**Compact dual-encoder servo motor for robot joints**

**Who needs it and why**
- Firms that run small robot arms and legs, and repair these themselves.
- Separate motors, drives and wiring fill their links and take long to replace. They want one unit per joint, with two encoders and its drive electronics inside.

**Performance**
- 1 N m continuous, 2.5 N m in short peaks.
- 320 rpm unloaded.
- Hold 1 kg on a 100 mm link, with the load's centre up to 30 mm in front of the output face.
- At most 10 arcmin of free play at the output.
- Know the output's angle within its turn at power-up, without a homing move.
- Yield to a push by hand with the power off.

**Size and mass**
- Within 60 mm diameter and 40 mm length, without plugs.
- At most 210 g.

**Fits existing links**
- Fixed link: a ring open to 40 mm, with six M2.5 screws equally spaced on a 47.5 mm circle, reaching 8 mm into the unit.
- Moving link: three M3 screws and three 3 mm dowels, alternating every 60° on a 27 mm circle, entering 5 and 4 mm.

**Supply and control**
- 24 V, rated 65 W; short peaks may exceed this.
- CAN at 1 Mbit/s.
- Three units in a chain, each at 65 W.

**Use and repair**
- Indoors, dry, 0 to 40 °C.
- Electronics replaced with hand tools and no soldering.

**Making and cost**
- 2,000 a year, at a works cost of €160 or less.
- The maker is a precision machining shop with an assembly bench. There is money for two dedicated tools besides work-holding fixtures, and no machine that grinds gear teeth.

---

**What the joint has to carry**

One kilogram at 100 mm asks 0.98 N m, which is the continuous rating. At 2.5 N m the same link sees 25 N at its end. With that force 30 mm in front of the output face, the bearings also take a tilting load. The mounting circles, 27 and 47.5 mm, leave a narrow ring between them for the main bearing.

**How much reduction**

Direct drive would have no gear play. Filling 60 x 40 mm, it might hold a stator 47 mm across and 25 mm long. Torque goes with diameter squared times length, so that gives 7 times the 0.11 N m of the small stator below: 0.77 N m, too little.

A 50:1 strain-wave gear has the torque, but its rotor must turn at 16,000 rpm. A rotor of this size has an estimated inertia of 140 g cm². Through 50:1 it feels like 0.035 kg m² at the output, against 0.01 for the payload. A hand would push mostly against the rotor.

One planetary stage of 10:1 brings this down to 0.0014 kg m². The rotor then turns at 3,200 rpm and, at 90 % gear efficiency, gives 0.28 N m at peak.

**A flat motor behind the gears**

The rotor runs outside the stator. Within the same 48 mm, an inner rotor would need 7 mm of teeth and back iron outside its air gap. Its gap radius would be 17 mm instead of 20.2, and its torque about 0.7 times as much.

The stator is 40 mm across, with fourteen 0.35 mm sheets, 24 teeth and 28 magnets across a 0.35 mm gap. With 28 turns a tooth I expect about 0.06 N m/A: 1.85 A at rated torque and 4.6 A at peak, from a bridge that bears 8 A peaks.

A phase has 8 x 28 turns of about 18 mm, or 4 m of 0.32 mm wire and 0.88 ohm. Copper loss is 1.5 x 1.85² x 0.88 = 4.5 W at rated torque and 28 W at peak, so peaks must be short. A thermistor sits between the coils' ends.

**Gears 4 mm wide**

The sun has 12 teeth, the planets 48 and the ring 108, at module 0.3. At peak each of three planet pins carries 2.5 / (3 x 0.009) = 93 N, and each mesh half of that. Allowing a quarter more for uneven sharing, a pin sees 116 N; the 4 x 10 x 3 mm planet bearing holds 270 N static.

Contact on the sun is about 475 x √(58 / (3.6 x 4) x 1.25) = 1,070 MPa. Sun and planets are therefore 16MnCr5, hobbed and case-hardened. The ring's hollow flanks are loaded less, so it is 42CrMo4 as sold, at 30 HRC. A quench would warp it, and its teeth could not be ground here.

Teeth are thinned by 0.007 mm each, and a planet bearing keeps about 0.007 mm of play. Output play is (4 x 0.007 + 2 x 0.007) / 18 rad = 8 arcmin. This needs the pin holes within a 0.02 mm zone about the carrier's axis. The ring gear has 0.04 mm of play in its seat, centres itself on the planets and is then held by retaining compound.

**Two thin bearings for the tilting load**

A single thin bearing would leave tilt to its internal play. I put a 35 x 44 x 5 in front of the gears and a 30 x 37 x 4 behind them, with their middles 8.9 mm apart. With 25 N at 30 mm, the front one takes 25 x 45.8 / 8.9 = 129 N and the rear one 104 N. A shim picked at assembly removes their end play.

The 47.5 mm circle falls midway between the 44 mm bearing and the barrel's 51 mm bore. The M2.5 threads keep only about 0.5 mm of wall on each side, which is the price of this bearing in a 53 mm body.

Flange and carrier plate are 7075, with three posts between the planets. The rotor has a bearing in the flange and another in the barrel, 17.5 mm apart.

**The output's angle without a shaft through the motor**

An encoder shaft from the output would have to pass through the sun, whose root is 3.03 mm. A 2 mm shaft would leave it a wall of 0.5 mm at most. The next larger sun that suits three equally spaced planets at 10:1 has 15 teeth, with a ring of 135. At the same module that makes the body about 61 mm across, over the limit.

Instead, a 33-tooth pinion on the rotor's tail drives a 30-tooth wheel. In ten rotor turns the wheel makes eleven, so the two readings together give the output's turn. Telling one rotor turn from the next allows 18° of error; play in this pair is 0.06 / 4.5 rad, or 0.8°.

To hold the €160, both magnets face chips on one board, which saves a second board and its wiring. Steel cups screen each magnet from the other chip. The trade-off is that this encoder does not see play in the main gears.

**Bar stock, and where the two tools go**

At 2,000 a year, 28,000 stator sheets justify a progressive die. The second tool is the ring gear's broach. That leaves no money for casting dies, so barrel, front ring, gear housing and cover are turned and milled from 6061 and anodised.

Turning also suits the fits: the housing's pilot and its three seats are cut in one holding. Bearings, magnets, pins, clips and screws are bought.

**Plugs and current**

Two bus sockets have two 5 A contacts for each pole. Three joints at 65 W draw 8.1 A, or 4.1 A a contact. Three at peak torque together would draw about 12 A and overload them, so the controller in each driver limits its own supply current to 65 / 24 = 2.7 A. That costs speed at peak torque and depends on its software.

The motor's three tails end on a small board with five pins, which plug into the driver. No wire crosses the moving joint. A silicone pad carries the bridge's heat into the cover.

**Building and opening it**

The encoder wheel, stator and rotor go into the barrel. The reducer is built as a unit, slides over the sun and is held by three radial M2 screws. The encoder pinion, driver and cover follow from behind.

To change the driver, unplug the bus, remove four cover and four board screws and pull the board off its pins. The encoders must then be calibrated again. The reducer draws off forwards after its three screws.

**Check against the brief**

- Continuous 1 N m: to be tested for temperature; 4.5 W of cold copper loss.
- Peak 2.5 N m: planet bearings and bridge have margin, the motor's plug little (4.6 A on 5 A pins); motor torque to be tested. Below 0.278 / 5 = 0.056 N m/A the plug needs stronger pins.
- 320 rpm: to be tested. If the winding gives 0.064 N m/A instead of 0.06, the rotor stops gaining speed at (24 / √3) / (0.064 / 1.5) = 325 rad/s, or about 310 rpm at the output. Each tooth must then get 26 turns: 310 x 28 / 26 = 334 rpm, with 4.7 A at peak. Friction and the bridge's losses come off that, so the new coils must pass the speed test too. If 28 turns give the expected 0.06, 26 would take 4.6 x 28 / 26 = 5.0 A at peak, all that the plug's pins bear, so the model keeps 28 until the test.
- 1 kg at 100 mm: 0.98 N m, within the rating if the link itself weighs no more than 0.019 / (9.81 x 0.05) = 0.039 kg. The buyer must still give its mass, and a heavier one needs a higher rating, or a stronger motor if the temperature test doesn't allow that. The continuous hold depends on the same temperature test, and tilt with the load 30 mm in front is to be tested.
- Free play: 8 arcmin calculated, to be measured. If a hot housing lifts off the ring gear's seat, its bedded lugs may add an estimated 1.5. That leaves 0.5 of the 10 for the spread of tooth thickness after hardening, which is still to be worked out; if it takes more, planets must be sorted by thickness.
- Angle at power-up: met within one output turn, with 0.8° of play and 0.25° from stray fields against the 18° allowed, after calibration. Refitting the reducer calls for a new one.
- Yields by hand: friction to be tested. There is no brake, so a load falls when power is cut. Slowing that fall is missed: it takes a switch that shorts the winding by itself when power is lost, and the model doesn't have one. Still to be worked out are a part that conducts without supply, the current it must bear when a turning joint is shorted, and its place in the 1.5 mm behind the board or the 2 mm in front of it. With copper at 120 °C, or 0.88 x 1.39 = 1.22 ohm, the rotor would then hold 1 kg to about (0.098 / 0.06) x 1.22 / 0.04 = 50 rad/s, so the load would sink at 0.5 m/s and a hand could still move it.
- Size: met, 53 mm across (limit 60) and 35.5 mm long (limit 40).
- Mass: met, 183 g of 210.
- Link interfaces: met. M3 threads are 6 mm deep and dowel holes 5 mm; the M2.5 threads start 3 mm behind the face, so screws reaching 8 mm hold in 5 mm of thread. What tightening torque the 0.5 mm walls bear is to be tested.
- 24 V, 65 W: at 1 N m and 250 rpm, 26 W of output needs about 35 W, within the rating. Heat at a full 65 W is to be tested.
- Braking: there is no resistor. From 33 V the controller must short the winding, which depends on its software.
- CAN at 1 Mbit/s: to be tested.
- Chain of three: met at 65 W each, with 4.1 A on 5 A contacts if each pair shares evenly; the controllers' current limit is to be tested.
- Environment: dry indoor use only. The flange has a 0.3 mm gap and the cover has open windows. The 0 to 40 °C range is to be tested.
- Repair: met, with hand tools and no soldering. The driver is changed with both encoder chips. The thermistor is soldered and bonded into the motor, as on the driver it would follow the coils too slowly to guard them at peak. Its failure therefore costs a whole motor: after 4 + 4 + 3 screws the barrel is changed with stator, rotor and encoder gears in it.
- Two dedicated tools, no grinding of gear teeth: met, with the die and the broach.
- €160: not costed, which must be done before release. The single gear stage, unground ring, single encoder board and uncast housing serve it.

The shorting switch, the tooth spread, the link's mass and the costing hold up the release of the model that follows; new coils do so only if the speed test falls short.

design.py (build123d, millimetres) builds the pieces and their assembly, and ends with product, the parts list, where each made piece names the folder of its shop programs. Its other words: bodies: what moves as one, the first standing still; joins: how the copies of a body hold; joints: a tree, each at 0 in the pose drawn; flexible: thin and springy; couples: gears, screws, belts and cables; cables: drawn only; order: each copy with the way it comes from, and how far; show: about six seconds of the product at work; stands: false if it is held, hung or bolted down; mounted: what a wall, door or bench holds; planet: wheels on a carrier; part_of: the larger machine; in_place: wound, tied or threaded where it sits; yearly: how many are made in a year; spec: the ratings, loads, sizes and flows of such a product; drives: what moves each axis; tools: tool points with their payload; tolerances: datums, sizes and fits that matter, by piece. Part 1 of 2:

FILE: design.py
"""Compact servo joint: outer-rotor motor, 10:1 planetary reducer, two magnetic encoders and a CAN driver in one cylinder.

The coaxial pieces are built about z, with z = 0 at the front ring's face and the rear toward -z.
Angles count from x (the far side) toward y (the top). AXIS lays the whole on its side.
"""

from math import acos, cos, degrees, pi, radians, sin, tan

from build123d import *


# Body
BODY_D = 53
FRONT_SEAM, REAR_SEAM, REAR_FACE = -3, -32, -34.5
SEAM_BREAK = 0.15
LEAD = 0.3  # lead-in of seats and spigots
PLAY = 0.06  # of a spigot in its bore, on the diameter
PILOT_PLAY = 0.025  # H6/js6, both turned: the gear housing in the barrel, which centres the sun between the planets
HUB_TIGHT = 0.03  # the rotor disc on its shaft: over 1 N m at the loosest and hottest, for 0.28 at peak
RING_PLAY = 0.04  # lets the ring gear centre itself on the planets before its retaining compound sets
SEAT_TIGHT = 0.01  # of a seat on an outer race, which is held to JS6
PIN_TIGHT = 0.03  # a planet's pin (h6) in the flange, whose hole is reamed to H7
PIN_POSITION = 0.02  # the zone of the pins' holes in flange and plate, about the carrier's axis
BOND = 0.02  # of a bonded round seat
SLIP = 0.005  # of a journal in an inner race

# Front ring
RING_BORE, RING_CHAMFER = 37.2, 0.5
MOUNT_R, MOUNT_HOLE = 23.75, 2.8
MOUNT_ANGLES = range(0, 360, 60)
SLOT_W, SLOT_SPAN, SLOT_ANGLES = 3, 30, (90, 210, 330)
FRONT_SCREW_ANGLES, FRONT_SINK = (30, 150, 270), 4.4
RING_SPIGOT = 0.4  # centres the ring and shuts in the output bearing's outer race

# Screws: all are M2, set with threadlocker
SCREW_D, SCREW_PITCH, SCREW_CLEAR, SUNK_HEAD_D, SUNK_HEAD_RIM = 2, 0.4, 2.4, 3.8, 0.3
PAN_HEAD = (4, 1.6)  # ISO 7045
LOW_HEAD = (3.5, 0.8)  # JCIS 10-70, under the cover
RADIAL_Z, RADIAL_SINK = -6.5, 4.5
RADIAL_RELIEF, CARRIER_SINK = 2.9, 4.6  # the relief in the gear housing clears the foot of a radial screw's cone
RADIAL_ANGLES = SLOT_ANGLES
SUNK_LENGTH, RADIAL_LENGTH, COVER_SCREW_LENGTH, BOARD_SCREW_LENGTH = 8, 4, 5, 4

# Output flange
FLANGE_D, FLANGE_FACE, FLANGE_CHAMFER = 36.6, 1, 0.4
OUTPUT_ANGLE = -4.5
FLANGE_HOLE_R, FLANGE_HOLE_D, HOLE_BREAK = 13.5, 3, 0.2
TAPPED_ANGLES, DOWEL_ANGLES = (0, 120, 240), (60, 180, 300)
TAPPED_DEPTH, TAP_DRILL, TAP_DRILL_DEPTH, DOWEL_DEPTH = 6, 2.5, 7.3, 5
POCKET_R0, POCKET_R1, POCKET_DEPTH, POCKET_CORNER = 5.9, 16.4, 4.5, 2
SPOKE_W, BOSS_AT, BOSS_R = 1.9, 12.1, 2.9
PILOT_DEPTH = 2.5  # from the flange's face to the bearing in its centre
REAM_STOCK, REAM_SHORT = 0.2, 0.5  # a blind reamed hole ends in its drilled one

# Ball bearings: bore, outside, width
PILOT_BEARING = (3, 8, 3)  # MR83
OUTPUT_BEARING = (35, 44, 5)  # 6707
CARRIER_BEARING = (30, 37, 4)  # 6706
PLANET_BEARING = (4, 10, 3)  # MR104: 270 N static, for 93 N at peak torque and 116 on the planet that takes most
ROTOR_BEARING, ROTOR_BEARING_FLANGE = (3, 7, 3), (8.1, 0.8)  # F683; the pilot bearing is the rotor's second
WHEEL_BEARING, WHEEL_BEARING_FLANGE = (2, 5, 2.5), (6.2, 0.6)  # MF52

# Reducer: 1 + 108 / 12 = 10. Backlash: (4 x 0.007 off the teeth + 2 x 0.007 in a planet's bearing) / 18 = 8 arcmin, of 10 allowed
MODULE, PRESSURE_ANGLE = 0.3, 20  # of all gears
SUN_TEETH, PLANET_TEETH, RING_TEETH, SUN_SHIFT = 12, 48, 108, 0.3
GEAR_W, GEAR_SIDE_GAP, GEAR_THINNING = 4, 0.2, 0.007
RATIO = 1 + RING_TEETH / SUN_TEETH
PLANET_R = MODULE * (SUN_TEETH + PLANET_TEETH) / 2
PLANET_LIP, PLANET_LIP_BORE = 0.45, 8.5
PIN_D, PIN_LENGTH, PIN_DEPTH = 4, 10, 3
PLATE_PIN_HOLE, PLATE_PIN_DEPTH = 4.02, 3  # these holes back the pins but leave the centring to the spigot; they end 0.4 past the pins and trap them
SHIM = (35.2, FLANGE_D, 0.2)  # picked from 0.1 to 0.65 thick, to leave the carrier's two bearings without end play
WASHER_D, WASHER_T = 5.8, PLANET_LIP + GEAR_SIDE_GAP  # the rear one stays clear of the plate, which seats on the posts alone
RING_GEAR_D, RING_GEAR_BORE = 38, 31.75
RING_LAND_D = 35  # the ring gear's rear land stays outside this, to touch the 6706's outer race only
LUG_W, LUG_R, LUG_T, LUG_PLAY, LUG_ROOT, LUG_ANGLES = 4, 21.7, 1, 0.05, 2.2, SLOT_ANGLES
LUG_RELIEF = 0.2  # the lugs' cutter runs out here
POST_R0, POST_SCREW_R, POST_THREAD, POST_DRILL, PLANET_ROOM = 9.5, 12, 4.3, 5.2, 7.9
RIM_BORE, RIM_H, RIM_PLAY = 28, 1.5, 0.01  # the posts end in a rim that takes the plate's spigot and enters the 6706
PILOT_SHOULDER_D = 6.6  # touches the outer race only
PLATE_LIP_D, PLATE_LIP_T, PLATE_BORE = 32, 0.5, 12
BARREL_BORE, HOUSING_STEP, HOUSING_TAIL_D = 51, -10.4, 40.4
MOUNT_THREAD = 2.5  # behind each mounting hole; the user's screws may reach 15 past the ring's face
OUTER_RACE_D = 41.4  # shoulders stay outside this, to touch the 6707's outer race only

# Stations of the reducer along the axis
BEARING_FRONT = FRONT_SEAM - RING_SPIGOT
CAGE_FRONT = BEARING_FRONT - OUTPUT_BEARING[2]
GEAR_FRONT = CAGE_FRONT - GEAR_SIDE_GAP
GEAR_REAR = GEAR_FRONT - GEAR_W
CAGE_REAR = GEAR_REAR - GEAR_SIDE_GAP
SUN_REAR = GEAR_REAR - 0.5  # keeps the rotor's hub clear of the planets
RIM_MIDDLE, RIM_REAR = CAGE_REAR - RIM_H / 2, CAGE_REAR - RIM_H
HOUSING_REAR = CAGE_REAR - CARRIER_BEARING[2]
PLATE_REAR = HOUSING_REAR - PLATE_LIP_T

# Motor: 24 teeth, 28 magnets of 1.2 T; 28 turns a tooth give about 0.06 N m/A and 3,200 rpm at 24 V
STATOR_D, STATOR_BORE, STATOR_FLAT, STATOR_TEETH = 40, 26, 12.7, 24
SHEET_T, SHEETS, STATOR_FRONT = 0.35, 14, -20.8
STACK = SHEETS * SHEET_T
STATOR_REAR = STATOR_FRONT - STACK
TOOTH_W, TOOTH_ROOT, TOOTH_NECK, SHOE_W, SLOT_CORNER = 1.8, 14.4, 19.1, 3.9, 0.2
COAT_T, COAT_R0, COAT_R1 = 0.12, 14.1, 19.6  # epoxy over the slots and both faces; the seat and the air gap are masked
COIL_INNER, COIL_OUTER, COIL_END = (14.6, 0.95), (18.9, 1.45), 1.5  # radius and build beside the tooth; build over its ends, all from the steel
COIL_REAR = STATOR_REAR - COIL_END
DISC_GAP, WALL_GAP = 0.7, 0.8  # from the coils' ends to the rotor disc and to the stator wall
WIRE_D, LINK_R, LINK_PITCH, STAR_ANGLE = 0.35, 13.9, 0.4, 75  # the wires from coil to coil, on the stack's front
PHASE_ANGLES, TAIL_ANGLES, TAIL_R = (90, 120, 150), (97.5, 112.5, 142.5), 18  # each phase's first tooth (a, B, c), and the slot beside it where its tail leaves
AIR_GAP, MAGNETS, MAGNET_T, MAGNET_L, MAGNET_W = 0.35, 28, 2, 5, 3.8
YOKE_BORE = STATOR_D + 2 * (AIR_GAP + MAGNET_T)
YOKE_D, YOKE_REAR = 48, -26.1
DISC_T, DISC_LIP, DISC_HUB_D, DISC_RIM_BORE, MAGNET_FRONT = 1, 0.8, 8, 42, -20.7
DISC_REAR = STATOR_FRONT + COIL_END + DISC_GAP
DISC_FRONT = DISC_REAR + DISC_T
COMB_H, COMB_PLAY = 1, 0.1  # notches in the disc's rim space the magnets
WINDOW_R0, WINDOW_R1, DISC_SPOKE_W, DISC_SPOKES, WINDOW_CORNER = 8, 19, 3.5, 6, 2.2
SHAFT_D, SHAFT_END, CENTRE_HOLE = 3, -26.3, 1.4
WAVE_D, WAVE_T = 4.5, 0.4  # the wave washer as fitted, drawn flat
SHAFT_CLIP, ARBOR_CLIP, GROOVE_PLAY = (1.9, 4.5, 0.5), (1.5, 4, 0.4), 0.05  # DIN 6799: groove, outside, thickness

# The motor's plug: a small board on the coils' rear ends, whose five pins enter a socket on the driver as that goes down
PLUG_ANGLE, TERMINAL_R, TERMINAL, TERMINAL_PLAY = 120, 18.9, (19, 7.4, 1.2), 0.1  # long, wide, thick; its window in the stator wall clocks it
PLUG_R, PLUG_PITCH, PLUG_WAYS, KEY_WAY = 20.8, 2.54, 6, 3  # three phases, a blocked way as the key, the thermistor
PLUG_PIN, PLUG_PIN_HEAD, PLUG_PIN_HOLE, TAIL_HOLE = (0.8, 4.8), (1.4, 0.3), 0.9, 0.6
MOTOR_SOCKET_H, CONTACT, CONTACT_HOLE, FUNNEL_D = 2.2, (1.3, 1.7), 1.4, 1.8  # the contacts' barrels pass through the driver board
THERMISTOR_R, THERMISTOR_ANGLE, THERMISTOR = 17, 127.5, (1, 0.5, 0.35)  # between two coils' ends, in the epoxy that holds the terminal board

# Inside the barrel
WELL_D, NOSE_D, HUB_SHOULDER_D, WALL_T = 50.8, 10, 28, 1
NOSE_FRONT = DISC_REAR - WAVE_T - ROTOR_BEARING_FLANGE[1]
WALL_FRONT = COIL_REAR - WALL_GAP
WALL_REAR = WALL_FRONT - WALL_T
HUB_CAVITY_R, HUB_FLOOR = 12, DISC_REAR - WAVE_T - ROTOR_BEARING[2]
BOSS_W, BOSS_REAR = 7.4, -26.1  # round the encoder wheel's bearings
BAY_D = 49.4  # the room of the board
LOBE_W, MILL_CORNER = 4.4, 2.2

# Encoder gears: at 33:30 the wheel gains one turn on the rotor in ten, so the two chips' readings differ by the output's angle
PINION_TEETH, WHEEL_TEETH, TRAIN_THINNING, TRAIN_W, TRAIN_REAR = 33, 30, 0.03, 1, -29.9
TRAIN_FRONT = TRAIN_REAR + TRAIN_W
WHEEL_R, WHEEL_ANGLE = MODULE * (PINION_TEETH + WHEEL_TEETH) / 2, 180
PINION_NOSE_D, WHEEL_SHOULDER_D, WHEEL_ROOM, END_PLAY, ARBOR_TIP = 4.6, 2.8, 0.3, 0.1, -19.1
# Each gear is a soft steel cup that screens its magnet from the other chip; a brass holder keeps the magnet off the steel.
# The motor's chip sees 60 mT of its own and 0.05 stray (0.05 degrees), the output's 50 and 0.2 (0.2 degrees, where counting the turn allows 18)
CUP_WALL, PINION_CUP, WHEEL_CUP = 0.6, (7.8, -26.4), (6, -27.5)  # bore and floor
MOTOR_MAGNET, MOTOR_MAGNET_FACE, OUTPUT_MAGNET, OUTPUT_MAGNET_FACE, GLUE_GAP = (5, 2), -29, (3, 1), -29.4, 0.05

# Rear cover
COVER_CHAMFER = 0.3
COVER_FLOOR = -33.5
COVER_SCREW_R, NOTCH_W, NOTCH_DEPTH = 24, 4.2, 1.6
COVER_ANGLES = (75, 165, 255, 345)
COVER_BOSS_R, COVER_CORNER, WINDOW_PLAY, WINDOW_CORNER_R = 2.9, 1.6, 0.7, 1.2
FINGER_ROOM, WIRE_ROOM = 5, 3  # beside a bus plug's locks; where the serial plug's wires bend up

# Driver board and what stands on it: (x, y) and (across, along, high)
BOARD_PLAY, BOARD_T, BOARD_SCREW_R, BOARD_HOLE = 0.3, 1, 18.4, 2.2
BOARD_FRONT = REAR_SEAM + BOARD_T
SOCKET_R, SOCKET_ANGLES, SOCKET, SOCKET_PITCH, SOCKET_WAYS = 18.6, (30, 300), (16, 7.6, 2), 2, 6  # Molex Pico-Lock 205338
SERIAL_AT, SERIAL = (-14, -8), (5.4, 4.5, 1.55)  # Molex Pico-EZmate 78171
SWITCH_AT, SWITCH = (-4, -11), (4.7, 5, 1.5)
BRIDGE_AT, BRIDGE = (-6, 7.3), (5, 7, 0.9)
LAMP_AT, LAMP_HOLE = (-11, -17.5), 1.5
MOTOR_CHIP, OUTPUT_CHIP = (4.4, 5, 1.1), (3, 3, 0.8)
PAD_T = 0.75  # squeezed to 0.6 by the cover

STANDING, REARWARD = (Align.CENTER, Align.CENTER, Align.MIN), Rot(180, 0, 0)


def polar(radius, angle):
    return radius * cos(radians(angle)), radius * sin(radians(angle))


def circle_of(radius, angles, z=0):
    return [(*polar(radius, angle), z) for angle in angles]


def across_plug(radius, aside):
    """A point so far out toward the motor's plug, and so far to its side."""
    (x, y), (u, v) = polar(radius, PLUG_ANGLE), polar(aside, PLUG_ANGLE + 90)
    return x + u, y + v


WHEEL_AT = polar(WHEEL_R, WHEEL_ANGLE)
WAY_OFFSETS = [(k - (PLUG_WAYS - 1) / 2) * PLUG_PITCH for k in range(PLUG_WAYS)]
WAYS_AT = [across_plug(PLUG_R, aside) for aside in WAY_OFFSETS]
PLUG_PINS_AT = [at for k, at in enumerate(WAYS_AT) if k != KEY_WAY]
TERMINAL_ENDS = [across_plug(TERMINAL_R, side * (TERMINAL[0] - TERMINAL[1]) / 2) for side in (-1, 1)]


def section(*corners):
    """The half section of a turned piece as (radius, z), from corners (diameter, z) or (diameter, z, chamfer)."""
    plain = [Vector(corner[0] / 2, corner[1]) for corner in corners]
    points = []
    for k, (corner, at) in enumerate(zip(corners, plain)):
        sides = (plain[k - 1], plain[(k + 1) % len(plain)])
        points += [at + (side - at).normalized() * corner[2] for side in sides] if len(corner) > 2 else [at]
    return [(round(point.X, 4), round(point.Y, 4)) for point in points]


def upright(points):
    with BuildSketch(Plane.XZ) as sketch:
        Polygon(*points, align=None)
    return sketch.sketch


def level(z):
    return Plane.XY.offset(z)


def tip_d(teeth, shift):
    return MODULE * (teeth + 2 + 2 * shift)


def flank(teeth, shift, thinning, radius):
    """Half the angle that an involute tooth fills at a radius."""
    alpha = radians(PRESSURE_ANGLE)
    roll = acos(min(MODULE * teeth / 2 * cos(alpha) / radius, 1))
    return degrees((pi / 2 + 2 * shift * tan(alpha) - thinning / MODULE) / teeth + tan(alpha) - alpha - tan(roll) + roll)


def tooth_gaps(teeth, shift, thinning, z):
    """What a hob takes from a blank; a tooth stands on x."""
    root, tip = MODULE * (teeth / 2 - 1.25 + shift), tip_d(teeth, shift) / 2 + 0.02
    base = max(MODULE * teeth / 2 * cos(radians(PRESSURE_ANGLE)), root + 0.05)
    one = [polar(r, flank(teeth, shift, thinning, r)) for r in (root, base, (base + tip) / 2, tip)]
    other = [polar(r, 360 / teeth - flank(teeth, shift, thinning, r)) for r in (root, base, (base + tip) / 2, tip)]
    with BuildSketch() as gap:
        with BuildLine():
            Polyline(one[1], one[0], other[0], other[1])
            ThreePointArc(*other[1:])
            Polyline(other[3], polar(tip + 0.3, 180 / teeth), one[3])
            ThreePointArc(*one[1:])
        make_face()
    with BuildSketch(level(z)) as gaps:
        with PolarLocations(0, teeth):
            add(gap.sketch)
    return gaps.sketch


def ring_teeth_outline():
    """The inner teeth of the ring gear; a tooth stands on x."""
    root, tip = MODULE * (RING_TEETH / 2 + 1.25 - SUN_SHIFT), RING_GEAR_BORE / 2
    side = [(r, flank(RING_TEETH, -SUN_SHIFT, -GEAR_THINNING, r)) for r in (tip, (tip + root) / 2, root)]
    gap = [(r, -half) for r, half in side] + side[::-1]
    return [polar(r, (k + 0.5) * 360 / RING_TEETH + half) for k in range(RING_TEETH) for r, half in gap]


def milled(shape, corner):
    """A room's outline with the round corners that an end mill leaves."""
    return offset(offset(shape, -corner, mode=Mode.PRIVATE), corner, mode=Mode.PRIVATE)


# ---------------------------------------------------------------- housing

FRONT_RING = section(
    (RING_BORE, 0, HOLE_BREAK), (BODY_D, 0, RING_CHAMFER), (BODY_D, FRONT_SEAM, SEAM_BREAK), (OUTPUT_BEARING[1] - PLAY, FRONT_SEAM),
    (OUTPUT_BEARING[1] - PLAY, BEARING_FRONT, SEAM_BREAK), (OUTER_RACE_D, BEARING_FRONT), (OUTER_RACE_D, FRONT_SEAM), (RING_BORE, FRONT_SEAM, HOLE_BREAK))


def ring_slot(angle):
    with BuildSketch() as slot:
        SlotArc(CenterArc((0, 0), MOUNT_R, angle - SLOT_SPAN / 2, SLOT_SPAN, mode=Mode.PRIVATE), SLOT_W)
    return slot.sketch


def make_front_ring():
    with BuildPart() as ring:
        revolve(upright(FRONT_RING), Axis.Z)
        for angle in SLOT_ANGLES:
            extrude(ring_slot(angle), FRONT_SEAM, dir=(0, 0, 1), mode=Mode.SUBTRACT)
        with Locations(*circle_of(MOUNT_R, MOUNT_ANGLES)):
            Hole(MOUNT_HOLE / 2)
        with Locations(*circle_of(MOUNT_R, FRONT_SCREW_ANGLES)):
            CounterSinkHole(SCREW_CLEAR / 2, FRONT_SINK / 2, counter_sink_angle=90)
    return ring.part


# The three seats step down from the front, so that they and the pilot are cut in one holding
OUTPUT_SEAT, CARRIER_SEAT, RING_SEAT_REAR = OUTPUT_BEARING[1] - SEAT_TIGHT, CARRIER_BEARING[1] - SEAT_TIGHT, CAGE_REAR - GEAR_SIDE_GAP
GEAR_HOUSING = section(
    (OUTPUT_SEAT, FRONT_SEAM, HOLE_BREAK), (BARREL_BORE - PILOT_PLAY, FRONT_SEAM, SEAM_BREAK), (BARREL_BORE - PILOT_PLAY, HOUSING_STEP, LEAD),
    (HOUSING_TAIL_D, HOUSING_STEP), (HOUSING_TAIL_D, HOUSING_REAR, LEAD), (CARRIER_SEAT, HOUSING_REAR, LEAD), (CARRIER_SEAT, RING_SEAT_REAR), (RING_GEAR_D, RING_SEAT_REAR),
    (RING_GEAR_D, GEAR_FRONT, LEAD), (OUTER_RACE_D, GEAR_FRONT), (OUTER_RACE_D, CAGE_FRONT), (OUTPUT_SEAT, CAGE_FRONT))


def ring_gear_head():
    """The ring gear's outline at the three lugs that key it in the housing."""
    with BuildSketch() as head:
        Circle(RING_GEAR_D / 2 - SEAM_BREAK)
        with PolarLocations(LUG_R - LUG_W, len(LUG_ANGLES), LUG_ANGLES[0]):
            SlotOverall(2 * LUG_W, LUG_W)
    return milled(head.sketch, -LUG_ROOT)


def lug_pockets():
    return offset(ring_gear_head(), LUG_PLAY, mode=Mode.PRIVATE)


def radial_plane(angle, radius):
    """On the outside of the body at a radial screw, looking out."""
    return Plane(origin=(*polar(radius, angle), RADIAL_Z), x_dir=(0, 0, 1), z_dir=(*polar(1, angle), 0))


def make_gear_housing():
    with BuildPart() as housing:
        revolve(upright(GEAR_HOUSING), Axis.Z)
        extrude(level(GEAR_FRONT - LUG_T) * lug_pockets(), 2 * LUG_T, dir=(0, 0, 1), mode=Mode.SUBTRACT)
        with Locations(*circle_of(MOUNT_R, MOUNT_ANGLES)):
            Hole(MOUNT_THREAD / 2)
        with Locations(*circle_of(MOUNT_R, FRONT_SCREW_ANGLES)):
            Hole(SCREW_D / 2)
        with Locations(*[radial_plane(angle, BARREL_BORE / 2) for angle in RADIAL_ANGLES]):
            CounterSinkHole(SCREW_D / 2, RADIAL_RELIEF / 2, depth=RADIAL_LENGTH, counter_sink_angle=90)
    return housing.part


BARREL = section(
    (0, NOSE_FRONT), (NOSE_D, NOSE_FRONT), (NOSE_D, STATOR_FRONT), (STATOR_BORE - PLAY, STATOR_FRONT, LEAD), (STATOR_BORE - PLAY, STATOR_REAR),
    (HUB_SHOULDER_D, STATOR_REAR), (HUB_SHOULDER_D, WALL_FRONT), (WELL_D, WALL_FRONT), (WELL_D, NOSE_FRONT), (BARREL_BORE, NOSE_FRONT),
    (BARREL_BORE, FRONT_SEAM, LEAD), (BODY_D, FRONT_SEAM, SEAM_BREAK), (BODY_D, REAR_SEAM, SEAM_BREAK), (BARREL_BORE, REAR_SEAM, LEAD),
    (BARREL_BORE, BOARD_FRONT), (0, BOARD_FRONT))


def stator_seat(diameter):
    """The hub's outline and the stator's bore: a flat keys them."""
    with BuildSketch() as seat:
        Circle(diameter / 2)
        with Locations((STATOR_FLAT - (STATOR_BORE - diameter) / 2, 0)):
            Rectangle(STATOR_BORE, STATOR_BORE, align=(Align.MIN, Align.CENTER), mode=Mode.SUBTRACT)
    return seat.sketch


def board_bay():
    """The room behind the stator wall; four lobes carry the board's and the cover's screws."""
    with BuildSketch() as bay:
        Circle(BAY_D / 2)
        with PolarLocations(BAY_D / 2, len(COVER_ANGLES), COVER_ANGLES[0]):
            SlotCenterToCenter(BAY_D - 2 * BOARD_SCREW_R, LOBE_W, mode=Mode.SUBTRACT)
    return milled(bay.sketch, MILL_CORNER)


def hub_deep():
    """The deep part of the hub's cavity; a boss stays for the encoder wheel's bearings."""
    with BuildSketch() as deep:
        Circle(HUB_CAVITY_R)
        with Locations(Rot(0, 0, WHEEL_ANGLE) * Pos(WHEEL_R + BOSS_W / 2, 0)):
            SlotCenterToCenter(BOSS_W, BOSS_W, mode=Mode.SUBTRACT)
    return milled(deep.sketch, MILL_CORNER)


def terminal_outline(play=0):
    with BuildSketch() as outline:
        with Locations(polar(TERMINAL_R, PLUG_ANGLE)):
            SlotOverall(TERMINAL[0] + 2 * play, TERMINAL[1] + 2 * play, rotation=PLUG_ANGLE + 90)
    return outline.sketch


# Diameter and floor of the rooms for the rear bearing's flange, the wheel's cup and its teeth
WHEEL_ROOMS = [(WHEEL_BEARING_FLANGE[0] + HOLE_BREAK, BOSS_REAR), (WHEEL_CUP[0] + 2 * (CUP_WALL + WHEEL_ROOM), WHEEL_CUP[1] + CUP_WALL + WHEEL_ROOM),
               (tip_d(WHEEL_TEETH, 0) + 2 * WHEEL_ROOM, TRAIN_FRONT + WHEEL_ROOM)]
TERMINAL_WINDOW_W = TERMINAL[1] + 2 * TERMINAL_PLAY


def make_barrel():
    with BuildPart() as barrel:
        revolve(upright(BARREL), Axis.Z)
        with BuildSketch(level(STATOR_REAR)):
            Circle(HUB_SHOULDER_D / 2)
            add(stator_seat(STATOR_BORE - PLAY), mode=Mode.SUBTRACT)
        extrude(amount=STACK, mode=Mode.SUBTRACT)
        # the board's bay and the encoder gears' cavity
        extrude(level(WALL_REAR) * board_bay(), REAR_SEAM - WALL_REAR, dir=(0, 0, 1), mode=Mode.SUBTRACT)
        with BuildSketch(level(BOSS_REAR)):
            Circle(HUB_CAVITY_R)
        extrude(amount=WALL_REAR - BOSS_REAR, mode=Mode.SUBTRACT)
        extrude(level(HUB_FLOOR) * hub_deep(), BOSS_REAR - HUB_FLOOR, dir=(0, 0, 1), mode=Mode.SUBTRACT)
        for diameter, floor in WHEEL_ROOMS:
            with BuildSketch(level(floor)):
                with Locations(WHEEL_AT):
                    Circle(diameter / 2)
            extrude(amount=WALL_REAR - floor, mode=Mode.SUBTRACT)
        # the terminal board's window, with a lead-in at each end
        extrude(level(WALL_REAR) * terminal_outline(TERMINAL_PLAY), WALL_T, dir=(0, 0, 1), mode=Mode.SUBTRACT)
        with Locations(*[(*at, WALL_FRONT - HOLE_BREAK) for at in TERMINAL_ENDS]):
            Cone(TERMINAL_WINDOW_W / 2, TERMINAL_WINDOW_W / 2 + HOLE_BREAK, HOLE_BREAK, align=STANDING, mode=Mode.SUBTRACT)
        # seats and screw holes; those under the coils are countersunk, so that no burr stands up
        with Locations((0, 0, NOSE_FRONT)):
            CounterSinkHole(ROTOR_BEARING[1] / 2, ROTOR_BEARING[1] / 2 + HOLE_BREAK, counter_sink_angle=90)
        with Locations((*WHEEL_AT, STATOR_FRONT), Pos(*WHEEL_AT, BOSS_REAR) * REARWARD):
            CounterSinkHole(WHEEL_BEARING[1] / 2, WHEEL_BEARING[1] / 2 + HOLE_BREAK, counter_sink_angle=90)
        with Locations(*circle_of(COVER_SCREW_R, COVER_ANGLES)):
            Hole(SCREW_D / 2)
        with Locations(*circle_of(BOARD_SCREW_R, COVER_ANGLES, WALL_FRONT)):
            CounterSinkHole(SCREW_D / 2, SCREW_CLEAR / 2, counter_sink_angle=90)
        with Locations(*[radial_plane(angle, BODY_D / 2) for angle in RADIAL_ANGLES]):
            CounterSinkHole(SCREW_CLEAR / 2, RADIAL_SINK / 2, depth=RADIAL_LENGTH, counter_sink_angle=90)
    return barrel.part


REAR_COVER = section(
    (0, BOARD_FRONT), (BARREL_BORE - PLAY, BOARD_FRONT, HOLE_BREAK), (BARREL_BORE - PLAY, REAR_SEAM), (BODY_D, REAR_SEAM, SEAM_BREAK),
    (BODY_D, REAR_FACE, COVER_CHAMFER), (0, REAR_FACE))


def cover_room():
    with BuildSketch() as room:
        Circle(BAY_D / 2)
        with Locations(*circle_of(COVER_SCREW_R, COVER_ANGLES)):
            Circle(COVER_BOSS_R, mode=Mode.SUBTRACT)
    return milled(room.sketch, COVER_CORNER)


def cover_notch(angle):
    """A screw's counterbore, open to the rim."""
    with BuildSketch() as notch:
        with Locations(Rot(0, 0, angle) * Pos(COVER_SCREW_R + NOTCH_W / 2, 0)):
            SlotCenterToCenter(NOTCH_W, NOTCH_W)
    return notch.sketch


def spigot_gap(angle):
    """Takes the thin skin of spigot away beside a screw's hole"""
    with BuildSketch() as gap:
        with Locations(Rot(0, 0, angle) * Pos(COVER_SCREW_R + BOARD_HOLE / 2, 0)):
            SlotCenterToCenter(BOARD_HOLE, BOARD_HOLE)
    return gap.sketch


def bus_window():
    """Round a bus socket on x; it flares out to the rim, so that two fingers reach the plug's side locks"""
    back, half, mouth = SOCKET_R - SOCKET[1] / 2 - WINDOW_PLAY, SOCKET[0] / 2 + WINDOW_PLAY, SOCKET_R + SOCKET[1] / 2
    side = [(back, half), (mouth - FINGER_ROOM + WINDOW_PLAY, half), (mouth + FINGER_ROOM, SOCKET[0] / 2 + 2 * FINGER_ROOM), (BODY_D / 2 + FINGER_ROOM, half)]
    with BuildSketch() as window:
        Polygon(*[(x, -y) for x, y in side], *side[::-1], align=None)
        fillet(window.vertices(), COVER_CORNER)
    return window.sketch


def cover_windows():
    """For the two bus sockets, the serial socket with its wires, and the switch"""
    places = [(Pos(SERIAL_AT) * Pos(0, -WIRE_ROOM / 2), SERIAL[0], SERIAL[1] + WIRE_ROOM), (Pos(SWITCH_AT), *SWITCH[:2])]
    return [*[Rot(0, 0, angle) * bus_window() for angle in SOCKET_ANGLES], *[place * RectangleRounded(w + 2 * WINDOW_PLAY, h + 2 * WINDOW_PLAY, WINDOW_CORNER_R) for place, w, h in places]]


def make_rear_cover():
    windows = cover_windows()
    with BuildPart() as cover:
        revolve(upright(REAR_COVER), Axis.Z)
        extrude(level(COVER_FLOOR) * cover_room(), BOARD_FRONT - COVER_FLOOR, dir=(0, 0, 1), mode=Mode.SUBTRACT)
        for window in windows:
            extrude(level(REAR_FACE) * window, BOARD_FRONT - REAR_FACE, mode=Mode.SUBTRACT)
        for angle in COVER_ANGLES:
            extrude(level(REAR_FACE) * cover_notch(angle), NOTCH_DEPTH, mode=Mode.SUBTRACT)
            extrude(level(REAR_SEAM) * spigot_gap(angle), BOARD_T, mode=Mode.SUBTRACT)
        with Locations(*circle_of(COVER_SCREW_R, COVER_ANGLES)):
            Hole(BOARD_HOLE / 2)
        with Locations(LAMP_AT):
            Hole(LAMP_HOLE / 2)
    return cover.part


# ---------------------------------------------------------------- reducer

PILOT_REAR = FLANGE_FACE - PILOT_DEPTH - PILOT_BEARING[2]
PILOT_SEAT, CARRIER_JOURNAL = PILOT_BEARING[1] - SEAT_TIGHT, CARRIER_BEARING[0] - SLIP
OUTPUT_FLANGE = section(
    (PILOT_SEAT, FLANGE_FACE, FLANGE_CHAMFER), (FLANGE_D, FLANGE_FACE, FLANGE_CHAMFER), (FLANGE_D, BEARING_FRONT + SHIM[2]), (OUTPUT_BEARING[0] - SLIP, BEARING_FRONT + SHIM[2]),
    (OUTPUT_BEARING[0] - SLIP, CAGE_FRONT, LEAD), (CARRIER_JOURNAL, CAGE_FRONT), (CARRIER_JOURNAL, RIM_REAR, LEAD), (RIM_BORE, RIM_REAR, HOLE_BREAK), (RIM_BORE, CAGE_REAR),
    (2 * POST_R0, CAGE_REAR), (2 * POST_R0, CAGE_FRONT), (PILOT_SHOULDER_D, CAGE_FRONT, LEAD), (PILOT_SHOULDER_D, PILOT_REAR), (PILOT_SEAT, PILOT_REAR))


def flange_pocket():
    """The pocket between the holes at 0 and 60 degrees."""
    with BuildSketch() as pocket:
        Circle(POCKET_R1)
        Circle(POCKET_R0, mode=Mode.SUBTRACT)
        with PolarLocations(BOSS_AT, 6):
            Rectangle(BOSS_AT + POCKET_R0, SPOKE_W, mode=Mode.SUBTRACT)
            Circle(BOSS_R, mode=Mode.SUBTRACT)
    return milled(pocket.faces().sort_by(Axis((0, 0, 0), (*polar(1, 30), 0)))[-1], POCKET_CORNER)


def make_output_flange():
    with BuildPart() as flange:
        revolve(upright(OUTPUT_FLANGE), Axis.Z)
        with BuildSketch(level(FLANGE_FACE)):
            with PolarLocations(0, 6):
                add(flange_pocket())
        extrude(amount=-POCKET_DEPTH, mode=Mode.SUBTRACT)
        # the moving link's three screws and three dowels
        with Locations(*circle_of(FLANGE_HOLE_R, TAPPED_ANGLES, FLANGE_FACE)):
            CounterSinkHole(FLANGE_HOLE_D / 2, FLANGE_HOLE_D / 2 + HOLE_BREAK, TAPPED_DEPTH, 90)
            Hole(TAP_DRILL / 2, TAP_DRILL_DEPTH)
        with Locations(*circle_of(FLANGE_HOLE_R, DOWEL_ANGLES, FLANGE_FACE)):
            CounterSinkHole(FLANGE_HOLE_D / 2, FLANGE_HOLE_D / 2 + HOLE_BREAK, DOWEL_DEPTH, 90)
            Hole((FLANGE_HOLE_D - REAM_STOCK) / 2, DOWEL_DEPTH + REAM_SHORT)
        # three posts stay between the planets
        with BuildSketch(level(CAGE_FRONT)):
            with Locations(*circle_of(PLANET_R, TAPPED_ANGLES)):
                Circle(PLANET_ROOM)
        extrude(amount=RIM_REAR - CAGE_FRONT, mode=Mode.SUBTRACT)
        with Locations(*[Pos(at) * Rot(180, 0, 0) for at in circle_of(PLANET_R, TAPPED_ANGLES, CAGE_FRONT)]):
            CounterSinkHole((PIN_D - PIN_TIGHT) / 2, PIN_D / 2 + HOLE_BREAK, PIN_DEPTH, 90)
            Hole((PIN_D - REAM_STOCK) / 2, PIN_DEPTH + REAM_SHORT)
        with Locations(*[Pos(at) * Rot(180, 0, 0) for at in circle_of(POST_SCREW_R, DOWEL_ANGLES, CAGE_REAR)]):
            Hole(SCREW_D / 2, POST_THREAD)
            Hole((SCREW_D - SCREW_PITCH) / 2, POST_DRILL)
    return flange.part


CARRIER_PLATE = section(
    (PLATE_BORE, CAGE_REAR, HOLE_BREAK), (RIM_BORE - RIM_PLAY, CAGE_REAR, LEAD), (RIM_BORE - RIM_PLAY, RIM_REAR - GEAR_SIDE_GAP), (CARRIER_JOURNAL, RIM_REAR - GEAR_SIDE_GAP, LEAD),
    (CARRIER_JOURNAL, HOUSING_REAR), (PLATE_LIP_D, HOUSING_REAR), (PLATE_LIP_D, PLATE_REAR, SEAM_BREAK), (PLATE_BORE, PLATE_REAR, HOLE_BREAK))


def make_carrier_plate():
    with BuildPart() as plate:
        revolve(upright(CARRIER_PLATE), Axis.Z)
        with Locations(*circle_of(PLANET_R, TAPPED_ANGLES, CAGE_REAR)):
            CounterSinkHole(PLATE_PIN_HOLE / 2, PIN_D / 2 + HOLE_BREAK, PLATE_PIN_DEPTH, 90)
            Hole((PIN_D - REAM_STOCK) / 2)
        with Locations(*[Pos(at) * Rot(180, 0, 0) for at in circle_of(POST_SCREW_R, DOWEL_ANGLES, PLATE_REAR)]):
            CounterSinkHole(SCREW_CLEAR / 2, CARRIER_SINK / 2, counter_sink_angle=90)
    return plate.part


# The ring slides in and turns until its lugs drop; it then spaces the two outer races, with the lugs' tips on the 6707 and its rear land on the 6706
RING_GEAR = section(
    (RING_GEAR_BORE, GEAR_FRONT, HOLE_BREAK), (OUTER_RACE_D, GEAR_FRONT), (OUTER_RACE_D, CAGE_FRONT), (2 * LUG_R, CAGE_FRONT), (2 * LUG_R, GEAR_FRONT - LUG_T, LEAD),
    (RING_GEAR_D - RING_PLAY, GEAR_FRONT - LUG_T), (RING_GEAR_D - RING_PLAY, CAGE_REAR, LEAD), (RING_LAND_D, CAGE_REAR), (RING_LAND_D, GEAR_REAR), (RING_GEAR_BORE, GEAR_REAR, HOLE_BREAK))


def make_ring_gear():
    with BuildPart() as gear:
        revolve(upright(RING_GEAR), Axis.Z)
        with BuildSketch(level(CAGE_FRONT)):
            Circle(LUG_R + 1)
            add(ring_gear_head(), mode=Mode.SUBTRACT)
        extrude(amount=GEAR_FRONT - LUG_T - LUG_RELIEF - CAGE_FRONT, mode=Mode.SUBTRACT)
        with BuildSketch(level(GEAR_FRONT)):
            Polygon(*ring_teeth_outline(), align=None)
        extrude(amount=-GEAR_W, mode=Mode.SUBTRACT)
    return gear.part


PLANET = section(
    (PLANET_LIP_BORE, GEAR_W), (tip_d(PLANET_TEETH, -SUN_SHIFT), GEAR_W, HOLE_BREAK), (tip_d(PLANET_TEETH, -SUN_SHIFT), 0, HOLE_BREAK), (PLANET_BEARING[1] - SEAT_TIGHT, 0, LEAD),
    (PLANET_BEARING[1] - SEAT_TIGHT, GEAR_W - PLANET_LIP), (PLANET_LIP_BORE, GEAR_W - PLANET_LIP))


def make_planet():
    with BuildPart() as planet:
        revolve(upright(PLANET), Axis.Z)
        extrude(tooth_gaps(PLANET_TEETH, -SUN_SHIFT, GEAR_THINNING, 0), GEAR_W, dir=(0, 0, 1), mode=Mode.SUBTRACT)
    return planet.part


# ---------------------------------------------------------------- motor

SHAFT_TIP, RACE_D, TAIL_D = FLANGE_FACE - PILOT_DEPTH, SHAFT_D - SLIP, SHAFT_D - BOND
SHAFT_CLIP_REAR = HUB_FLOOR - SHAFT_CLIP[2]
SHAFT_GROOVE_FRONT = HUB_FLOOR + GROOVE_PLAY
ROTOR_SHAFT = section(
    (0, SHAFT_TIP - CENTRE_HOLE / 2 / tan(radians(30))), (CENTRE_HOLE, SHAFT_TIP), (RACE_D, SHAFT_TIP, LEAD), (RACE_D, CAGE_FRONT),
    (tip_d(SUN_TEETH, SUN_SHIFT), CAGE_FRONT, HOLE_BREAK), (tip_d(SUN_TEETH, SUN_SHIFT), SUN_REAR), (SHAFT_D + HUB_TIGHT, SUN_REAR), (SHAFT_D + HUB_TIGHT, DISC_REAR),
    (RACE_D, DISC_REAR), (RACE_D, SHAFT_GROOVE_FRONT), (SHAFT_CLIP[0], SHAFT_GROOVE_FRONT), (SHAFT_CLIP[0], SHAFT_CLIP_REAR), (TAIL_D, SHAFT_CLIP_REAR),
    (TAIL_D, SHAFT_END, HOLE_BREAK), (0, SHAFT_END))


def make_rotor_shaft():
    """The sun is cut on the shaft; no seat stands above its root, so the hob runs out freely."""
    with BuildPart() as shaft:
        revolve(upright(ROTOR_SHAFT), Axis.Z)
        extrude(tooth_gaps(SUN_TEETH, SUN_SHIFT, GEAR_THINNING, SUN_REAR), CAGE_FRONT - SUN_REAR, dir=(0, 0, 1), mode=Mode.SUBTRACT)
    return shaft.part


YOKE_FRONT, COMB_REAR = DISC_FRONT - DISC_LIP, MAGNET_FRONT - COMB_H
ROTOR_DISC = section(
    (SHAFT_D, SUN_REAR, SEAM_BREAK), (DISC_HUB_D, SUN_REAR, 1), (DISC_HUB_D, DISC_FRONT), (YOKE_D, DISC_FRONT, HOLE_BREAK), (YOKE_D, YOKE_FRONT),
    (YOKE_BORE - GLUE_GAP, YOKE_FRONT), (YOKE_BORE - GLUE_GAP, COMB_REAR, HOLE_BREAK), (DISC_RIM_BORE, COMB_REAR, HOLE_BREAK), (DISC_RIM_BORE, DISC_REAR), (SHAFT_D, DISC_REAR))


def disc_window():
    """The window between the spokes at 0 and 60 degrees."""
    with BuildSketch() as window:
        Circle(WINDOW_R1)
        Circle(WINDOW_R0, mode=Mode.SUBTRACT)
        with PolarLocations(WINDOW_R1 / 2, DISC_SPOKES):
            Rectangle(WINDOW_R1, DISC_SPOKE_W, mode=Mode.SUBTRACT)
    return milled(window.faces().sort_by(Axis((0, 0, 0), (*polar(1, 180 / DISC_SPOKES), 0)))[-1], WINDOW_CORNER)


def make_rotor_disc():
    with BuildPart() as disc:
        revolve(upright(ROTOR_DISC), Axis.Z)
        with BuildSketch(level(DISC_FRONT)):
            with PolarLocations(0, DISC_SPOKES):
                add(disc_window())
        extrude(amount=-DISC_T, mode=Mode.SUBTRACT)
        with BuildSketch(level(MAGNET_FRONT)):
            with PolarLocations(DISC_RIM_BORE / 2, MAGNETS):
                Rectangle(2 * MAGNET_T, MAGNET_W + COMB_PLAY)
        extrude(amount=-COMB_H, mode=Mode.SUBTRACT)
    return disc.part


ROTOR_YOKE = section((YOKE_BORE, YOKE_FRONT, LEAD), (YOKE_D, YOKE_FRONT, SEAM_BREAK), (YOKE_D, YOKE_REAR, LEAD), (YOKE_BORE, YOKE_REAR, HOLE_BREAK))


def make_rotor_yoke():
    with BuildPart() as yoke:
        revolve(upright(ROTOR_YOKE), Axis.Z)
    return yoke.part


def stator_slot():
    """The slot between the tooth on x and the next, as corners (x, y, radius); it runs out past the rim."""
    side = [(TOOTH_ROOT, TOOTH_W / 2, SLOT_CORNER), (TOOTH_NECK, TOOTH_W / 2, SLOT_CORNER), (TOOTH_NECK + SLOT_CORNER, SHOE_W / 2, SLOT_CORNER), (STATOR_D / 2 + 1, SHOE_W / 2, SLOT_CORNER)]
    c, s = polar(1, 360 / STATOR_TEETH)
    return side + [(x * c + y * s, x * s - y * c, r) for x, y, r in side[::-1]]


def slot_outline():
    with BuildSketch() as slot:
        Polygon(*[corner[:2] for corner in stator_slot()], align=None)
        fillet(slot.vertices(), SLOT_CORNER)
    return slot.sketch


def lamination_outline():
    with BuildSketch() as sheet:
        Circle(STATOR_D / 2)
        add(stator_seat(STATOR_BORE), mode=Mode.SUBTRACT)
        with PolarLocations(0, STATOR_TEETH):
            add(slot_outline(), mode=Mode.SUBTRACT)
    return sheet.sketch


def make_lamination():
    with BuildPart() as sheet:
        extrude(lamination_outline(), SHEET_T, dir=(0, 0, 1))
    return sheet.part


def make_slot_insulation():
    """The epoxy skin that is fused on the bonded stack before it is wound."""
    coated_slot = offset(slot_outline(), -COAT_T)
    with BuildPart() as skin:
        with BuildSketch(level(-COAT_T)):
            Circle(COAT_R1)
            Circle(COAT_R0, mode=Mode.SUBTRACT)
            with PolarLocations(0, STATOR_TEETH):
                add(coated_slot, mode=Mode.SUBTRACT)
        extrude(amount=STACK + 2 * COAT_T)
        extrude(lamination_outline(), STACK, dir=(0, 0, 1), mode=Mode.SUBTRACT)
    return skin.part


def make_coil():
    """28 turns round the coated tooth on x, about the stack's middle."""
    with BuildPart() as coil:
        for radius, build in (COIL_INNER, COIL_OUTER):
            with BuildSketch(Plane.YZ.offset(radius)):
                RectangleRounded(TOOTH_W + 2 * build, STACK + 2 * COIL_END, build)
        loft()
        Box(STATOR_D, TOOTH_W + 2 * COAT_T, STACK + 2 * COAT_T, mode=Mode.SUBTRACT)
    return coil.part


def make_rotor_magnet():
    with BuildPart() as magnet:
        with BuildSketch():
            Circle((YOKE_BORE - GLUE_GAP) / 2)
            Circle(STATOR_D / 2 + AIR_GAP, mode=Mode.SUBTRACT)
            Rectangle(YOKE_D, MAGNET_W, align=(Align.MIN, Align.CENTER), mode=Mode.INTERSECT)
        extrude(amount=MAGNET_L)
    return magnet.part


def make_terminal_board():
    with BuildPart() as board:
        extrude(terminal_outline(), TERMINAL[2], dir=(0, 0, 1))
        with Locations(*PLUG_PINS_AT):
            Hole(PLUG_PIN_HOLE / 2)
        with Locations(*circle_of(TAIL_R, TAIL_ANGLES)):
            Hole(TAIL_HOLE / 2)
    return board.part


# ---------------------------------------------------------------- encoders


def toothed_cup(bore, floor, teeth):
    """The corners of a screening cup, from its back round the teeth on its rim to its floor."""
    outside, tip = bore + 2 * CUP_WALL, tip_d(teeth, 0)
    return [(outside, floor + CUP_WALL, SEAM_BREAK), (outside, TRAIN_FRONT), (tip, TRAIN_FRONT, SEAM_BREAK), (tip, TRAIN_REAR, SEAM_BREAK), (bore, TRAIN_REAR, SEAM_BREAK), (bore, floor)]


ENCODER_PINION = section(
    (SHAFT_D, SHAFT_CLIP_REAR, HOLE_BREAK), (PINION_NOSE_D, SHAFT_CLIP_REAR), (PINION_NOSE_D, PINION_CUP[1] + CUP_WALL), *toothed_cup(*PINION_CUP, PINION_TEETH), (SHAFT_D, PINION_CUP[1]))


def make_encoder_pinion():
    """Bonded over 3.4 mm of the shaft's tail, up to the clip: that holds 200 N mm, and its own and the wheel's inertia ask under 2, which is 140 MPa on the soft flanks."""
    with BuildPart() as pinion:
        revolve(upright(ENCODER_PINION), Axis.Z)
        extrude(tooth_gaps(PINION_TEETH, 0, TRAIN_THINNING, TRAIN_REAR), TRAIN_W, dir=(0, 0, 1), mode=Mode.SUBTRACT)
    return pinion.part


JOURNAL_D, JOURNAL_REAR = WHEEL_BEARING[0] - SLIP, BOSS_REAR - WHEEL_BEARING_FLANGE[1]
ARBOR_GROOVE_REAR = STATOR_FRONT + WHEEL_BEARING_FLANGE[1] + END_PLAY
ARBOR_GROOVE_FRONT = ARBOR_GROOVE_REAR + ARBOR_CLIP[2] + GROOVE_PLAY
ENCODER_WHEEL = section(
    (0, ARBOR_TIP), (JOURNAL_D, ARBOR_TIP, SEAM_BREAK), (JOURNAL_D, ARBOR_GROOVE_FRONT), (ARBOR_CLIP[0], ARBOR_GROOVE_FRONT), (ARBOR_CLIP[0], ARBOR_GROOVE_REAR),
    (JOURNAL_D, ARBOR_GROOVE_REAR), (JOURNAL_D, JOURNAL_REAR), (WHEEL_SHOULDER_D, JOURNAL_REAR), (WHEEL_SHOULDER_D, WHEEL_CUP[1] + CUP_WALL),
    *toothed_cup(*WHEEL_CUP, WHEEL_TEETH), (0, WHEEL_CUP[1]))


def make_encoder_wheel():
    with BuildPart() as wheel:
        revolve(upright(ENCODER_WHEEL), Axis.Z)
        extrude(tooth_gaps(WHEEL_TEETH, 0, TRAIN_THINNING, TRAIN_REAR), TRAIN_W, dir=(0, 0, 1), mode=Mode.SUBTRACT)
    return wheel.part


def holder_section(cup, magnet, face):
    """A holder fills its cup's bore from the floor to the magnet's face."""
    outside, seat = cup[0] - BOND, magnet[0] + GLUE_GAP
    return section((0, cup[1]), (outside, cup[1], HOLE_BREAK), (outside, face), (seat, face, SEAM_BREAK), (seat, face + magnet[1]), (0, face + magnet[1]))


MAGNET_HOLDER = holder_section(PINION_CUP, MOTOR_MAGNET, MOTOR_MAGNET_FACE)
WHEEL_MAGNET_HOLDER = holder_section(WHEEL_CUP, OUTPUT_MAGNET, OUTPUT_MAGNET_FACE)


def make_magnet_holder():
    with BuildPart() as holder:
        revolve(upright(MAGNET_HOLDER), Axis.Z)
    return holder.part


def make_wheel_magnet_holder():
    with BuildPart() as holder:
        revolve(upright(WHEEL_MAGNET_HOLDER), Axis.Z)
    return holder.part


# ---------------------------------------------------------------- driver


def board_outline():
    return offset(cover_room(), -BOARD_PLAY, mode=Mode.PRIVATE)


def make_driver_board():
    with BuildPart() as board:
        extrude(board_outline(), BOARD_T, dir=(0, 0, 1))
        with Locations(*circle_of(BOARD_SCREW_R, COVER_ANGLES)):
            Hole(BOARD_HOLE / 2)
        with Locations(*WAYS_AT):
            Hole(CONTACT_HOLE / 2)
    return board.part


# ---------------------------------------------------------------- bought parts


def make_turned(*corners):
    with BuildPart() as part:
        revolve(upright(section(*corners)), Axis.Z)
    return part.part


def make_sleeve(bore, outside, length):
    return make_turned((bore, 0), (outside, 0), (outside, length), (bore, length))


def make_disc(diameter, length, edge):
    return make_turned((0, 0), (diameter, 0, edge), (diameter, length, edge), (0, length))


def make_inner_race(bore, outside, width):
    land = bore + 0.32 * (outside - bore)
    return make_turned((bore, 0, SEAM_BREAK), (land, 0), (land, width), (bore, width, SEAM_BREAK))


def make_outer_race(bore, outside, width, flange=None):
    # the balls, their cage and any shields are drawn as one with this race
    balls, face, sunk = bore + 0.32 * (outside - bore) + 0.1, bore + 0.68 * (outside - bore), 0.3
    rim = [(outside, width - flange[1]), (flange[0], width - flange[1]), (flange[0], width)] if flange else [(outside, width, SEAM_BREAK)]
    return make_turned((balls, sunk), (face, sunk), (face, 0), (outside, 0, SEAM_BREAK), *rim, (face, width), (face, width - sunk), (balls, width - sunk))

def make_clip(groove, outside, thickness):
    """DIN 6799, open toward x."""
    with BuildPart() as clip:
        with BuildSketch():
            Circle(outside / 2)
            Circle(groove / 2, mode=Mode.SUBTRACT)
            Polygon((0, -0.38 * groove), (outside, -0.7 * groove), (outside, 0.7 * groove), (0, 0.38 * groove), align=None, mode=Mode.SUBTRACT)
        extrude(amount=thickness)
    return clip.part


def cross_recess(screw, top, width):
    """Cuts a cross recess into the head of the screw that is being built."""
    for turn in (0, 90):
        with BuildSketch(Plane.XZ.rotated((0, 0, turn))) as wing:
            Polygon((-width / 2, top), (-0.3, top - 1.1), (0.3, top - 1.1), (width / 2, top), align=None)
        screw -= extrude(wing.sketch, 0.25, both=True)
    return screw


SUNK_HEAD_H = SUNK_HEAD_RIM + (SUNK_HEAD_D - SCREW_D) / 2


def make_sunk_screw(length, six_lobe):
    """ISO 14581 with a T6 socket, or ISO 7046 with a cross recess."""
    screw = make_turned((0, 0), (SUNK_HEAD_D, 0), (SUNK_HEAD_D, -SUNK_HEAD_RIM), (SCREW_D, -SUNK_HEAD_H), (SCREW_D, -length, HOLE_BREAK), (0, -length))
    if not six_lobe:
        return cross_recess(screw, 0, 2.2)
    with BuildPart() as torx:
        add(screw)
        with BuildSketch():
            Circle(0.9)
            with PolarLocations(1, 6):
                Circle(0.36, mode=Mode.SUBTRACT)
        extrude(amount=-0.7, mode=Mode.SUBTRACT)
    return torx.part


def make_pan_screw(length, across, high):
    screw = make_turned((0, high), (0.6 * across, high), (across - 0.5, 0.8 * high), (across, 0.45 * high), (across, 0), (SCREW_D, 0), (SCREW_D, -length, HOLE_BREAK), (0, -length))
    return cross_recess(screw, high, 2.2)


def make_block(size):
    with BuildPart() as block:
        Box(*size, align=STANDING)
        chamfer(block.edges().group_by(Axis.Z)[-1], 0.1)
    return block.part


def make_bus_socket():
    """Its mouth looks along x; a rib keys the plug."""
    across, along, high = SOCKET
    with BuildPart() as socket:
        Box(along, across, high, align=STANDING)
        with Locations((along / 4, 0, 0.35)):
            Box(along, across - 2, high - 0.7, align=STANDING, mode=Mode.SUBTRACT)
        with Locations((0, across / 2 - 1.2, 0.35)):
            Box(along, 0.4, 0.5, align=STANDING)
        with Locations((0, 0, 0.85)), GridLocations(0, SOCKET_PITCH, 1, SOCKET_WAYS):
            Box(along - 2, 0.8, 0.2, align=STANDING)
    return socket.part


def make_motor_socket():
    """Its row lies along y; each open way has a funnel."""
    with BuildPart() as socket:
        Box(PLUG_PITCH, PLUG_WAYS * PLUG_PITCH, MOTOR_SOCKET_H, align=STANDING)
        with Locations(*[(0, y, -CONTACT[1]) for y in WAY_OFFSETS]):
            Cylinder(CONTACT[0] / 2, CONTACT[1], align=STANDING)
        with Locations(*[(0, y, MOTOR_SOCKET_H) for k, y in enumerate(WAY_OFFSETS) if k != KEY_WAY]):
            CounterSinkHole(PLUG_PIN[0] / 2, FUNNEL_D / 2, MOTOR_SOCKET_H + CONTACT[1] - LEAD, 90)
    return socket.part


def make_terminal_pin():
    (across, length), (head, high) = PLUG_PIN, PLUG_PIN_HEAD
    return make_turned((0, high), (head, high), (head, 0), (across, 0), (across, -length, LEAD), (0, -length))


def make_serial_socket():
    """Its plug is pressed in from above, and the wires leave toward y."""
    across, along, high = SERIAL
    with BuildPart() as socket:
        Box(across, along, high, align=STANDING)
        with Locations((0, 0.6, 0.4)):
            Box(across - 1.2, along, high, align=STANDING, mode=Mode.SUBTRACT)
        with Locations((0, -1, 0.4)), GridLocations(1.2, 0, 3, 1):
            Box(0.2, 1.4, 0.8, align=STANDING)
    return socket.part


def make_address_switch():
    across, along, high = SWITCH
    with BuildPart() as switch:
        Box(across, along, high, align=STANDING)
        with Locations((0.35, 0, high - 0.4)), GridLocations(0, 1, 1, 4):
            Box(1, 0.6, 0.4, align=STANDING, mode=Mode.SUBTRACT)
    return switch.part


# ---------------------------------------------------------------- places

AXIS = Location(Plane(origin=(0, 0, BODY_D / 2), x_dir=(0, 1, 0), z_dir=(1, 0, 0)))
FRONT, REAR = [1, 0, 0], [-1, 0, 0]


def place(at=(0, 0), z=0, turn=0):
    return AXIS * Pos(at[0], at[1], z) * Rot(0, 0, turn)


def point(at=(0, 0), z=0):
    return [round(v, 3) for v in place(at, z).position]


def way(angle):
    return [0, *(round(v, 4) for v in polar(1, angle))]


def meshing(turn, teeth, toward, other_teeth):
    """The angle of a gear that meshes with one at turn and lies toward that angle from it."""
    return toward + 180 - (180 - (toward - turn) * teeth) / other_teeth


ROTOR_ANGLE = RATIO * OUTPUT_ANGLE
PLANET_ANGLES = [OUTPUT_ANGLE + angle for angle in TAPPED_ANGLES]
PLANETS_AT = [polar(PLANET_R, angle) for angle in PLANET_ANGLES]
WHEEL_TURN = meshing(ROTOR_ANGLE, PINION_TEETH, WHEEL_ANGLE, WHEEL_TEETH)
SHAFT_CLIP_ANGLE, WHEEL_CLIP_ANGLE = WHEEL_ANGLE, WHEEL_ANGLE - 90
PLANET_BEARING_REAR = CAGE_FRONT - WASHER_T - PLANET_BEARING[2]
MAGNET_PLACES = [place(z=MAGNET_FRONT - MAGNET_L, turn=ROTOR_ANGLE + k * 360 / MAGNETS) for k in range(MAGNETS)]

if __name__ == "__main__":
    lamination, coil, rotor_magnet, planet = make_lamination(), make_coil(), make_rotor_magnet(), make_planet()
    pin, washer = make_disc(PIN_D, PIN_LENGTH, LEAD), make_sleeve(PIN_D + GLUE_GAP, WASHER_D, WASHER_T)
    planet_inner, planet_outer = make_inner_race(*PLANET_BEARING), make_outer_race(*PLANET_BEARING)
    wheel_inner, wheel_outer = make_inner_race(*WHEEL_BEARING), make_outer_race(*WHEEL_BEARING, WHEEL_BEARING_FLANGE)
    wheel_bearings = [place(WHEEL_AT, STATOR_FRONT + WHEEL_BEARING_FLANGE[1] - WHEEL_BEARING[2]), place(WHEEL_AT, JOURNAL_REAR + WHEEL_BEARING[2]) * REARWARD]
    sunk_screw, radial_screw = make_sunk_screw(SUNK_LENGTH, six_lobe=True), make_sunk_screw(RADIAL_LENGTH, six_lobe=False)
    cover_screw, board_screw = make_pan_screw(COVER_SCREW_LENGTH, *PAN_HEAD), make_pan_screw(BOARD_SCREW_LENGTH, *LOW_HEAD)
    bus_socket, terminal_pin, south_magnet = make_bus_socket(), make_terminal_pin(), make_rotor_magnet()
    front_sunk, radial_sunk, carrier_sunk = [(sink - SUNK_HEAD_D) / 2 - SUNK_HEAD_RIM for sink in (FRONT_SINK, RADIAL_SINK, CARRIER_SINK)]
    assembly = Compound(children=[
        AXIS * make_barrel(),  # Barrel-1
        AXIS * make_front_ring(),  # Front ring-1
        AXIS * make_gear_housing(),  # Gear housing-1
        AXIS * make_rear_cover(),  # Rear cover-1
        AXIS * make_ring_gear(),  # Ring gear-1
        place(turn=OUTPUT_ANGLE) * make_output_flange(),  # Output flange-1
        place(turn=OUTPUT_ANGLE) * make_carrier_plate(),  # Carrier plate-1
        *[place(at, GEAR_REAR, meshing(ROTOR_ANGLE, SUN_TEETH, angle, PLANET_TEETH)) * planet for at, angle in zip(PLANETS_AT, PLANET_ANGLES)],  # Planet
